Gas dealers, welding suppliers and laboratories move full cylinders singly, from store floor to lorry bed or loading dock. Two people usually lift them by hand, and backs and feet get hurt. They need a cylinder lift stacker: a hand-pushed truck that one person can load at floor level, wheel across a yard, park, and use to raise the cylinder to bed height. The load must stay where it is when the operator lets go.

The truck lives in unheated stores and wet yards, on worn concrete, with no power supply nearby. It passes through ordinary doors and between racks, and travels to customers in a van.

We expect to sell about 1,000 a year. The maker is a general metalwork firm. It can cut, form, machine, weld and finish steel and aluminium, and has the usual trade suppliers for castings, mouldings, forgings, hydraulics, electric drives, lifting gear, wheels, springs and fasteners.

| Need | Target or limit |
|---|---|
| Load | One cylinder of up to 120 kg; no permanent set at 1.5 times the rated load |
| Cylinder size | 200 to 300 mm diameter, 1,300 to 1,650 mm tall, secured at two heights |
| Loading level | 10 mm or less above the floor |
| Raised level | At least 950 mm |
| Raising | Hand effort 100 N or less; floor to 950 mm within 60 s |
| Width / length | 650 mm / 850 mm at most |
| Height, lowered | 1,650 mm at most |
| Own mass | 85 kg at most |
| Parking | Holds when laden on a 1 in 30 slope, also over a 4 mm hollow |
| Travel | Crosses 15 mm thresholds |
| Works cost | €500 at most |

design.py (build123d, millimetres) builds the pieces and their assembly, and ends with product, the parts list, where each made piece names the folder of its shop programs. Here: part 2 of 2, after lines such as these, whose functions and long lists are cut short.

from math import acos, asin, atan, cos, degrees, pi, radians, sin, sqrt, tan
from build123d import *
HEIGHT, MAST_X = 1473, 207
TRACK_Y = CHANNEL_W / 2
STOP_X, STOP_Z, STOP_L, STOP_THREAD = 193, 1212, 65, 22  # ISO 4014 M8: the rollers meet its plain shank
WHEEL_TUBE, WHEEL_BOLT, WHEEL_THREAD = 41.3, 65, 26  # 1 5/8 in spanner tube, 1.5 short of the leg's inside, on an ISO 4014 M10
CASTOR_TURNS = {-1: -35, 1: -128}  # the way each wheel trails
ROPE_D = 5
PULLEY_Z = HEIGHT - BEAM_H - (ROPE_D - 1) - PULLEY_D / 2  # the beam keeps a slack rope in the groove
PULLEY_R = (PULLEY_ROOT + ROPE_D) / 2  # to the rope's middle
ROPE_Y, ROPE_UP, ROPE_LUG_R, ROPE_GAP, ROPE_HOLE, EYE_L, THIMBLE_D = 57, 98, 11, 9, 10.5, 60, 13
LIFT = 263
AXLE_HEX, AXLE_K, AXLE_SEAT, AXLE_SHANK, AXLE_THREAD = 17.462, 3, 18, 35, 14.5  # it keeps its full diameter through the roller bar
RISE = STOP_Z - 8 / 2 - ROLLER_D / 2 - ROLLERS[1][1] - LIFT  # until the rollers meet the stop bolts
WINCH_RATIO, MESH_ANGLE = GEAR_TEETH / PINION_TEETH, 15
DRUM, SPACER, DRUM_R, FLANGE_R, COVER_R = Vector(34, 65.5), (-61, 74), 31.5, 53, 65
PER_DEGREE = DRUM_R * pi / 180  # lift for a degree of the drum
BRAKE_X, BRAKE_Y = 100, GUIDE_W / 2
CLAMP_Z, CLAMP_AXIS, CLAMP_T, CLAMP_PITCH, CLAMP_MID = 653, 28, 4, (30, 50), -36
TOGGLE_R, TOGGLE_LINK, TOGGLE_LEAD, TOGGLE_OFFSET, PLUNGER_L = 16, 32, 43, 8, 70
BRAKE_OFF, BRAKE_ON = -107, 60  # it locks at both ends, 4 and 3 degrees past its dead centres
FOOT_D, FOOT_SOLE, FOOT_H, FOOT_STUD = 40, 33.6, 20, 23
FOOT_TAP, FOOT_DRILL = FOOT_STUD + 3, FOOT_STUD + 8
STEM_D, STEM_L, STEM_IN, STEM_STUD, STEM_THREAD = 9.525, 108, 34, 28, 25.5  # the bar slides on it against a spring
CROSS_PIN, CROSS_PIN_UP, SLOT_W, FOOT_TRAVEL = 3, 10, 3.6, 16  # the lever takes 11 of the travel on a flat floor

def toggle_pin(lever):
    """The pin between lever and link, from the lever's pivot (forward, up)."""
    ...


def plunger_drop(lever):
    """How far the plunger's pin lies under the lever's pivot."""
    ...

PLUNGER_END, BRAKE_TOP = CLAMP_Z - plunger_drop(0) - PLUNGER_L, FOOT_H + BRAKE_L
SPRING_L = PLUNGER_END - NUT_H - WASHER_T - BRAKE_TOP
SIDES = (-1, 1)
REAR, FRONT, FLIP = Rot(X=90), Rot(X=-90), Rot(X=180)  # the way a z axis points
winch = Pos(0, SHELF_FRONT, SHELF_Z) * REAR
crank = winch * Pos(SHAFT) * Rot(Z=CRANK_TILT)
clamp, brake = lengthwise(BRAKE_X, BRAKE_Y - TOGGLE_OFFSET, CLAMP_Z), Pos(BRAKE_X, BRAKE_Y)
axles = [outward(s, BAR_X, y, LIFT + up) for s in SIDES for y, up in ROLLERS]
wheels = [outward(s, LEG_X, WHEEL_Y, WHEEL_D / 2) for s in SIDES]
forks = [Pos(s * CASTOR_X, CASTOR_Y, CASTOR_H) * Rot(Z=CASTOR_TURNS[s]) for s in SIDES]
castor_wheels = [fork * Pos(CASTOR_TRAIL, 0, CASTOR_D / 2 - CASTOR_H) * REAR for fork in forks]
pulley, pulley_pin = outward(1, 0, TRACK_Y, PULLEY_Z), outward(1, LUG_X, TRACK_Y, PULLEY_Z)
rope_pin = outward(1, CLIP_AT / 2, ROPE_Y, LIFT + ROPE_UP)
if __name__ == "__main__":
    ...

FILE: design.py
    def copies(name, *numbers):
        return [f"{name}-{n}" for n in numbers]

    def made(names, finish, material="mild steel S235", **more):
        return {name: {"folder": name.lower().replace(" ", "_"), "material": material, "finish": finish, **more} for name in names}

    def unit(bought, parts):
        return {name: {"bought": bought, "material": material, "finish": finish} for name, (material, finish) in parts.items()}

    def thread(male, d, pitch, start, end):
        return [{"male": male, "d": d, "pitch": pitch, "from": start, "to": end}]

    def hinge(name, on, place, **more):
        return {"name": name, "type": "hinge", "on": on, "moves": name, "at": place.position, "axis": place.z_axis.direction, **more}

    def put(names, way=(0, 0, 1), travel=60):
        return {"put": names, "from": way, "travel": travel}

    def both(name, travel=60, way=1):
        """A pair that goes on from the two sides, or from inside."""
        return [put([f"{name}-{n}"], (s * way, 0, 0), travel) for n, s in zip((1, 2), SIDES)]

    RED, BLACK, ZINC, STEEL = "#e8282d paint", "#262224 paint", "zinc steel", "mild steel S235"
    LEFT, RIGHT, BEHIND, AHEAD, BELOW = (-1, 0, 0), (1, 0, 0), (0, -1, 0), (0, 1, 0), (0, 0, -1)
    WINCH = {"Winch frame": (STEEL, BLACK), "Winch fittings": (STEEL, ZINC), "Winch cover": ("PP", "black plastic"), "Winch drum": (STEEL, ZINC), "Winch crank": (STEEL, ZINC), "Winch grip": ("PP", "black plastic")}
    CLAMP = {"Clamp base": (STEEL, ZINC), "Clamp lever": (STEEL, ZINC), "Clamp grip": ("PVC", "#e8282d plastic"), "Clamp link": (STEEL, ZINC), "Clamp plunger": (STEEL, ZINC)}
    CASTOR = {"Castor plate": (STEEL, ZINC), "Castor fork": (STEEL, ZINC), "Castor wheel": ("polyurethane", "#403a3c plastic")}
    WHEEL = {"Load wheel": ("polyurethane", "#58585a plastic"), "Wheel bearings": ("bearing steel", "steel")}
    FOUR, EIGHT = range(1, 5), range(1, 9)
    pieces = {
        **made(["Upright", "Top beam", "Shelf"], RED, "structural steel S355"),  # they take 5.2 kN of rope pull when the crank is forced against the stops with 200 N
        **made(["Pulley lug", "Handle", "Shelf strut", "Tie", "Brace", "Leg", "Cross plate", "Carriage stop", "Deck", "Brake bracket", "Brake guide"], RED),
        **made(["Platform", "Gusset", "Roller bar", "Back pad", "Rope lug", "Post", "Band", "Chain loop", "Chain hook"], BLACK),
        **made(["Roller", "Pulley", "Pulley pin", "Rope pin"], ZINC, "steel C45"),
        **made(["Roller axle"], ZINC, "alloy steel 42CrMo4", threads=thread(True, 8, 1.25, (0, 0, AXLE_THREAD - AXLE_SHANK), (0, 0, -AXLE_SHANK))),
        **made(["Brake bar"], ZINC, "free-cutting steel 11SMnPb30", threads=thread(False, 8, 1.25, (0, 0, 0), (0, 0, FOOT_TAP))),
        **made(["Brake stem"], ZINC, "free-cutting steel 11SMnPb30", threads=thread(True, 8, 1.25, (0, 0, STEM_L + STEM_STUD - STEM_THREAD), (0, 0, STEM_L + STEM_STUD))),
        **made(["Brake spring"], "blackened steel", "spring steel"),
        **unit("hand winch 545 kg, load brake, 4.4:1, with 5 mm rope 7 x 19", WINCH),
        **unit("push-pull toggle clamp 1800 N, stroke 33, M8, locking at both ends", CLAMP),
        **unit("swivel castor, top plate 114 x 102, 102 x 51 polyurethane, 200 kg", CASTOR),
        **unit("polyurethane wheel 125 x 32, bore 10, ball-bearing, spanner tube 41.3, 150 kg", WHEEL),
        **unit("rubber foot with stud 40 x 20, M8 x 23, 75 kg", {"Brake foot": ("rubber", "black rubber"), "Brake foot stud": (STEEL, ZINC)}),
        **unit("link chain DIN5685-C 3 x 26, 25 links, with a snap hook DIN 5299 C 50 x 5", {"Chain": (STEEL, ZINC)}),
        **unit("swaged eye of the 5 mm wire rope, with a thimble", {"Rope eye": ("galvanised steel", ZINC)}),
        **unit("sintered bronze bush 12 x 16 x 20", {"Roller bush": ("sintered bronze", "bronze")}),
        **unit("wrapped composite bush 12 x 14 x 15", {"Pulley bush": ("mild steel strip with sintered bronze and PTFE lining", "tin-plated steel")}),
        **unit("ribbed plug for round tube 25.4 x 2", {"Tube plug": ("LDPE", "black plastic")}),
        **unit("hexagon bolt with plain shank, ISO 4014 M8 x 65, class 10.9", {"Stop bolt": ("alloy steel 42CrMo4", ZINC)}),  # a pin: its lock nut is only snug
        **unit("hexagon bolt with plain shank, ISO 4014 M10 x 65, class 8.8", {"Wheel bolt": ("bolt steel 23MnB4", ZINC)}),  # likewise
        **unit("heavy washer DIN 7349 8.4 x 21 x 4", {"Castor washer": (STEEL, ZINC)}),
        **unit("heavy washer DIN 7349 8.4 x 21 x 4", {"Axle washer": (STEEL, ZINC)}),
        **unit("nylon glide button 20 x 4, push-in stem 6 x 8", {"Side glide": ("PA6", "white plastic")}),
        **unit("slotted spring pin ISO 8752 3 x 16, heavy duty, 6.32 kN", {"Brake pin": ("spring steel", "oiled spring steel")}),
        **unit("split pin 3.2 x 20 of half-round wire, legs opened", {"Split pin": ("mild steel", ZINC)}),
        **{name: {"bought": size, "finish": ZINC} for name, size in {
            "Brake washer": "ISO7089 M8", "Axle nut": "ISO7040 M8", "Stop nut": "ISO7040 M8", "Pulley washer": "ISO7089 M12", "Rope clip": "DIN6799 8",
            "Winch bolt": "ISO4017 M8x25", "Winch nut": "ISO7040 M8", "Clamp screw": "ISO4762 M6x18", "Clamp nut": "ISO7040 M6", "Jam nut": "ISO4032 M8",
            "Carriage stop bolt": "ISO4017 M8x30", "Carriage stop nut": "ISO7040 M8", "Wheel nut": "ISO7040 M10", "Castor screw": "ISO10642 M8x25", "Castor nut": "ISO7040 M8"}.items()},
    }
    pieces["Clamp plunger"]["threads"] = thread(False, 8, 1.25, (0, -PLUNGER_L, 0), (0, 25 - PLUNGER_L, 0))
    pieces["Stop bolt"]["threads"] = thread(True, 8, 1.25, (0, 0, STOP_THREAD - STOP_L), (0, 0, -STOP_L))
    pieces["Wheel bolt"]["threads"] = thread(True, 10, 1.5, (0, 0, WHEEL_THREAD - WHEEL_BOLT), (0, 0, -WHEEL_BOLT))
    pieces["Tube plug"]["flexible"] = True  # its thin ribs fold in the tube
    pieces["Brake pin"]["flexible"] = True  # it closes as it is driven in
    pieces["Brake foot stud"]["threads"] = thread(True, 8, 1.25, (0, 0, 0), (0, 0, FOOT_STUD))
    welds = [  # MIG fillets; their beads aren't drawn
        *[(f"Upright-{n}", other) for n in (1, 2) for other in (f"Leg-{n}", "Cross plate-1", "Deck-1", "Top beam-1", "Shelf-1", f"Shelf strut-{n}", "Tie-1", f"Brace-{n}", "Handle-1")],
        *[pair for n in (1, 2) for pair in (
            (f"Leg-{n}", "Cross plate-1"), (f"Brace-{n}", "Deck-1"), (f"Shelf strut-{n}", "Shelf-1"), (f"Pulley lug-{n}", "Top beam-1"), (f"Back pad-{n}", f"Roller bar-{n}"),
            (f"Chain loop-{n}", "Post-1"), (f"Chain hook-{n}", "Post-3"))],
        ("Deck-1", "Cross plate-1"), ("Brake guide-1", "Cross plate-1"), ("Brake bracket-1", "Tie-1"),
        *[(f"{name}-{n}", "Platform-1") for name in ("Gusset", "Roller bar", "Back pad", "Rope lug") for n in (1, 2)],
        *[(post, other) for post in copies("Post", 1, 2, 3) for other in ("Platform-1", "Band-1", "Band-2")],
    ]
    turns = WINCH_RATIO / PER_DEGREE  # degrees of the crank for 1 mm of lift
    product = {
        "name": "Gas cylinder lift truck",
        "yearly": 1000,
        "pieces": pieces,
        "bodies": {
            "frame": ["Upright-1"],
            "lift": ["Platform-1", "Post-3", "Rope pin-1", "Rope clip-1", *copies("Tube plug", 1, 2, 3), *copies("Roller axle", *FOUR), *copies("Axle nut", *FOUR), *copies("Axle washer", *FOUR), *copies("Side glide", *FOUR),
                     *[c for name in ("Gusset", "Roller bar", "Back pad", "Rope lug", "Post", "Band", "Chain loop", "Chain hook", "Chain") for c in copies(name, 1, 2)]],
            **{f"roller {n}": [f"Roller-{n}", f"Roller bush-{n}"] for n in FOUR},
            "crank": ["Winch crank-1", "Winch grip-1"], "drum": ["Winch drum-1"], "pulley": ["Pulley-1", "Pulley bush-1"], "eye": ["Rope eye-1"],
            "brake": ["Clamp lever-1", "Clamp grip-1"], "link": ["Clamp link-1"], "plunger": ["Clamp plunger-1", "Jam nut-1", "Brake stem-1", "Brake washer-1", "Brake spring-1"],
            "foot": ["Brake bar-1", "Brake pin-1", "Brake foot-1", "Brake foot stud-1"],
            **{f"{name.lower()} {n}": [f"{name}-{n}"] for name in ("Load wheel", "Castor fork", "Castor wheel") for n in (1, 2)},
        },

        "joins": [
            *[(*pair, "weld") for pair in welds],
            *[(f"Roller bush-{n}", f"Roller-{n}", "press") for n in FOUR], ("Pulley bush-1", "Pulley-1", "press"), ("Rope clip-1", "Rope pin-1", "snap"),
            *[(f"Side glide-{n}", f"Roller axle-{n}", "press") for n in FOUR], ("Brake pin-1", "Brake bar-1", "press"),
            *[(f"Tube plug-{n}", tube, "press") for n, tube in enumerate([*copies("Post", 1, 2, 3), "Handle-1", "Handle-1"], 1)],
            *[(f"Chain-{n}", f"{name}-{n}", "linked") for name in ("Chain loop", "Chain hook") for n in (1, 2)],
        ],
        "joints": [
            hinge("crank", "frame", crank * FLIP, range=[-LIFT * turns, RISE * turns], holds_by=["Winch crank-1", "Winch frame-1"]),  # clockwise raises
            hinge("drum", "frame", winch * Pos(DRUM)),
            hinge("pulley", "frame", pulley),
            {"name": "lift", "type": "slide", "on": "frame", "moves": "lift", "at": (0, TRACK_Y, LIFT), "axis": (0, 0, 1), "range": [-LIFT, RISE]},  # from the lower stop, with the platform on the floor, to the stop bolts
            hinge("eye", "lift", rope_pin, slack=True),
            *[hinge(f"roller {n}", "lift", p) for n, p in zip(FOUR, axles)],
            hinge("brake", "frame", clamp, range=[BRAKE_OFF, BRAKE_ON], holds_by=["Clamp lever-1", "Clamp base-1"]),  # a stop past dead centre at each end
            hinge("link", "brake", clamp * Pos(toggle_pin(0))),
            {"name": "plunger", "type": "slide", "on": "frame", "moves": "plunger", "at": (BRAKE_X, BRAKE_Y, PLUNGER_END), "axis": BELOW},
            {"name": "foot", "type": "slide", "on": "plunger", "moves": "foot", "at": (BRAKE_X, BRAKE_Y, BRAKE_TOP), "axis": (0, 0, 1), "range": [0, FOOT_TRAVEL], "holds_by": "load"},  # the floor pushes it back
            *[hinge(f"load wheel {n}", "frame", p) for n, p in enumerate(wheels, 1)],
            *[hinge(f"castor fork {n}", "frame", p) for n, p in enumerate(forks, 1)],
            *[hinge(f"castor wheel {n}", f"castor fork {n}", p) for n, p in enumerate(castor_wheels, 1)],
        ],
        "stops": [
            {"joint": "lift", "at": RISE, "between": ["Roller-2", "Stop bolt-1"]},
            {"joint": "lift", "at": -LIFT, "between": ["Rope lug-1", "Carriage stop-1"]},
            *[{"joint": "foot", "at": at, "between": ["Brake pin-1", "Brake stem-1"]} for at in (0, FOOT_TRAVEL)],
            *[{"joint": "brake", "at": at, "between": ["Clamp lever-1", "Clamp base-1"]} for at in (BRAKE_OFF, BRAKE_ON)],
        ],
        "loops": [{"between": ["link", "plunger"], "at": (BRAKE_X, BRAKE_Y, CLAMP_Z - plunger_drop(0)), "axis": RIGHT}],
        "springs": [{"copy": "Brake spring-1", "from": ["foot", (BRAKE_X, BRAKE_Y, BRAKE_TOP)], "to": ["plunger", (BRAKE_X, BRAKE_Y, BRAKE_TOP + SPRING_L)]}],
        "couples": [
            {"follows": "drum", "drive": "crank", "ratio": 1 / WINCH_RATIO, "between": ["Winch drum-1", "Winch crank-1"]},
            {"follows": "lift", "drive": "drum", "ratio": PER_DEGREE, "cable": True},
            *[{"follows": f"roller {n}", "drive": "lift", "between": [f"Roller-{n}", f"Upright-{(n + 1) // 2}"], "friction": True} for n in FOUR],  # idlers, pressed on by the carriage's overhang
        ],
        "cables": [{"d": ROPE_D, "finish": ZINC, "through": [
            ["drum", (winch * Pos(DRUM + (0, -DRUM_R + ROPE_D, 35.5))).position, LEFT],
            ["frame", (winch * Pos(DRUM + (-DRUM_R, 0, 35.5))).position, (0, 0, 1)],
            *[["frame", (0, TRACK_Y - PULLEY_R * cos(a), PULLEY_Z + PULLEY_R * sin(a)), (0, sin(a), cos(a))] for a in (0, pi / 2, pi)],
            ["lift", (0, ROPE_Y, LIFT + ROPE_UP + EYE_L), BELOW]]}],
        "order": [
            put(["Cross plate-1"]), put(copies("Upright", 1, 2), AHEAD), *both("Leg"), put(["Deck-1"], BEHIND), put(["Brake guide-1"], AHEAD),
            put(["Top beam-1"]), put(["Pulley lug-1"], LEFT), put(["Pulley lug-2"], RIGHT), put(["Shelf-1"], BEHIND, 120), put(copies("Shelf strut", 1, 2), BEHIND),
            put(["Tie-1"], BEHIND), put(["Brake bracket-1"], AHEAD, 100), put(copies("Brace", 1, 2), BEHIND, 100), put(["Handle-1"], BEHIND),
            *[put([f"{name}-{n}" for name in WHEEL], AHEAD, 120) for n in (1, 2)], *both("Wheel bolt", 80, -1), *both("Wheel nut"),
            *[put([f"{name}-{n}" for name in CASTOR], BELOW, 150) for n in (1, 2)],
            put(copies("Castor screw", *EIGHT), travel=30),
            *[{"put": copies(name, n, n + 1), "path": [(0, 0, -16), (x, 0, 0), (0, 0, -130)]} for name in ("Castor washer", "Castor nut") for n, x in ((1, -70), (3, 70), (5, -70), (7, 70))],
            *[{"group": f"roller {n}", "steps": [put([f"Roller-{n}"]), put([f"Roller bush-{n}"], RIGHT)]} for n in FOUR],
            {"group": "carriage", "steps": [
                put(["Platform-1"]), put(copies("Post", 1, 2, 3), travel=200), put(copies("Gusset", 1, 2)),  # the posts are welded all round before the gussets hide them
                put(copies("Back pad", 1, 2), BEHIND), put(copies("Roller bar", 1, 2), BEHIND), put(copies("Rope lug", 1, 2), BEHIND),
                put(copies("Band", 1, 2), AHEAD, 200), put(copies("Chain loop", 1, 2), AHEAD), put(copies("Chain hook", 1, 2), AHEAD),
                *[step for n, way, back in zip(FOUR, (LEFT, LEFT, RIGHT, RIGHT), (RIGHT, RIGHT, LEFT, LEFT)) for step in (
                    put([f"Roller axle-{n}"], way), put([f"Axle washer-{n}"], back, 20), put([f"Axle nut-{n}"], back, 20), put([f"@roller {n}"], way), put([f"Side glide-{n}"], way))],
                put(["Rope eye-1"], BEHIND), put(["Rope pin-1"], RIGHT, 40), put(["Rope clip-1"], travel=100)]},
            put(["@carriage"], BELOW, 1400),  # into the open feet of the tracks, the frame lying on trestles
            put(["Carriage stop-1"], AHEAD), put(copies("Carriage stop bolt", 1, 2), AHEAD), put(copies("Carriage stop nut", 1, 2), BEHIND, 20),
            put(copies("Stop bolt", 1, 2), BEHIND, 80), put(copies("Stop nut", 1, 2), AHEAD, 20),
            {"group": "pulley", "steps": [put(["Pulley-1"]), put(["Pulley bush-1"], RIGHT)]},
            put(["@pulley"], BEHIND), put(["Pulley pin-1"], RIGHT), put(["Pulley washer-1"], LEFT), {"put": ["Split pin-1"], "in_place": "opened"},
            put([f"{name}-1" for name in WINCH], BEHIND, 150), {"put": copies("Winch bolt", 1, 2), "path": [(0, 0, 27), (-60, 0, 0), (0, -100, 0)]}, put(copies("Winch nut", 1, 2), BELOW),
            put(["Winch nut-3"], RIGHT), put(["Winch bolt-3"], BELOW),
            put([f"{name}-1" for name in CLAMP], BEHIND, 100), put(copies("Clamp screw", *FOUR), BEHIND, 22), put(copies("Clamp nut", *FOUR), AHEAD, 15),
            put(["Jam nut-1"], BELOW, 20), put(["Brake washer-1"], BELOW, 20), put(["Brake stem-1"], BELOW, 40), put(["Brake spring-1"], BELOW, 120),
            put(["Brake bar-1"], BELOW, 480), put(["Brake pin-1"], BEHIND, 30), put(["Brake foot-1", "Brake foot stud-1"], BELOW),  # the bar is pushed up against the spring for its pin
            put(copies("Tube plug", 1, 2, 3), travel=20), put(copies("Tube plug", 4, 5), AHEAD, 20), {"put": copies("Chain", 1, 2), "in_place": "opened"},  # the snap hook's gate
        ],
        "rolls": {"along": AHEAD, "wheels": [[f"{name.lower()} {n}", f"{name}-{n}"] for name in ("Load wheel", "Castor wheel") for n in (1, 2)]},
        "show": [
            {"move": {"brake": BRAKE_OFF, **{f"castor fork {n}": -90 - CASTOR_TURNS[s] for n, s in zip((1, 2), SIDES)}}, "seconds": 0.5},
            {"move": {"roll": 250}, "seconds": 0.8},
            {"move": {"brake": 0}, "seconds": 0.3, "steady": True},
            *[{"move": {"brake": a, "foot": plunger_drop(a) - plunger_drop(0)}, "seconds": 0.1, "steady": True} for a in range(15, BRAKE_ON + 1, 15)],
            {"move": {"crank": -LIFT * turns}, "seconds": 1.1},
            {"move": {"crank": RISE * turns}, "seconds": 3.3, "steady": True},
        ],
        "carries": [{"on": ["Platform-1"], "newtons": 1335}],
        "spec": {"work": [{"drive": "crank", "by": "arm", "out": "lift", "travel": LIFT + RISE, "newtons": 1335}], "loads": [{"joint": "crank", "newtons": 200}], "size": [None, None, HEIGHT]},
    }
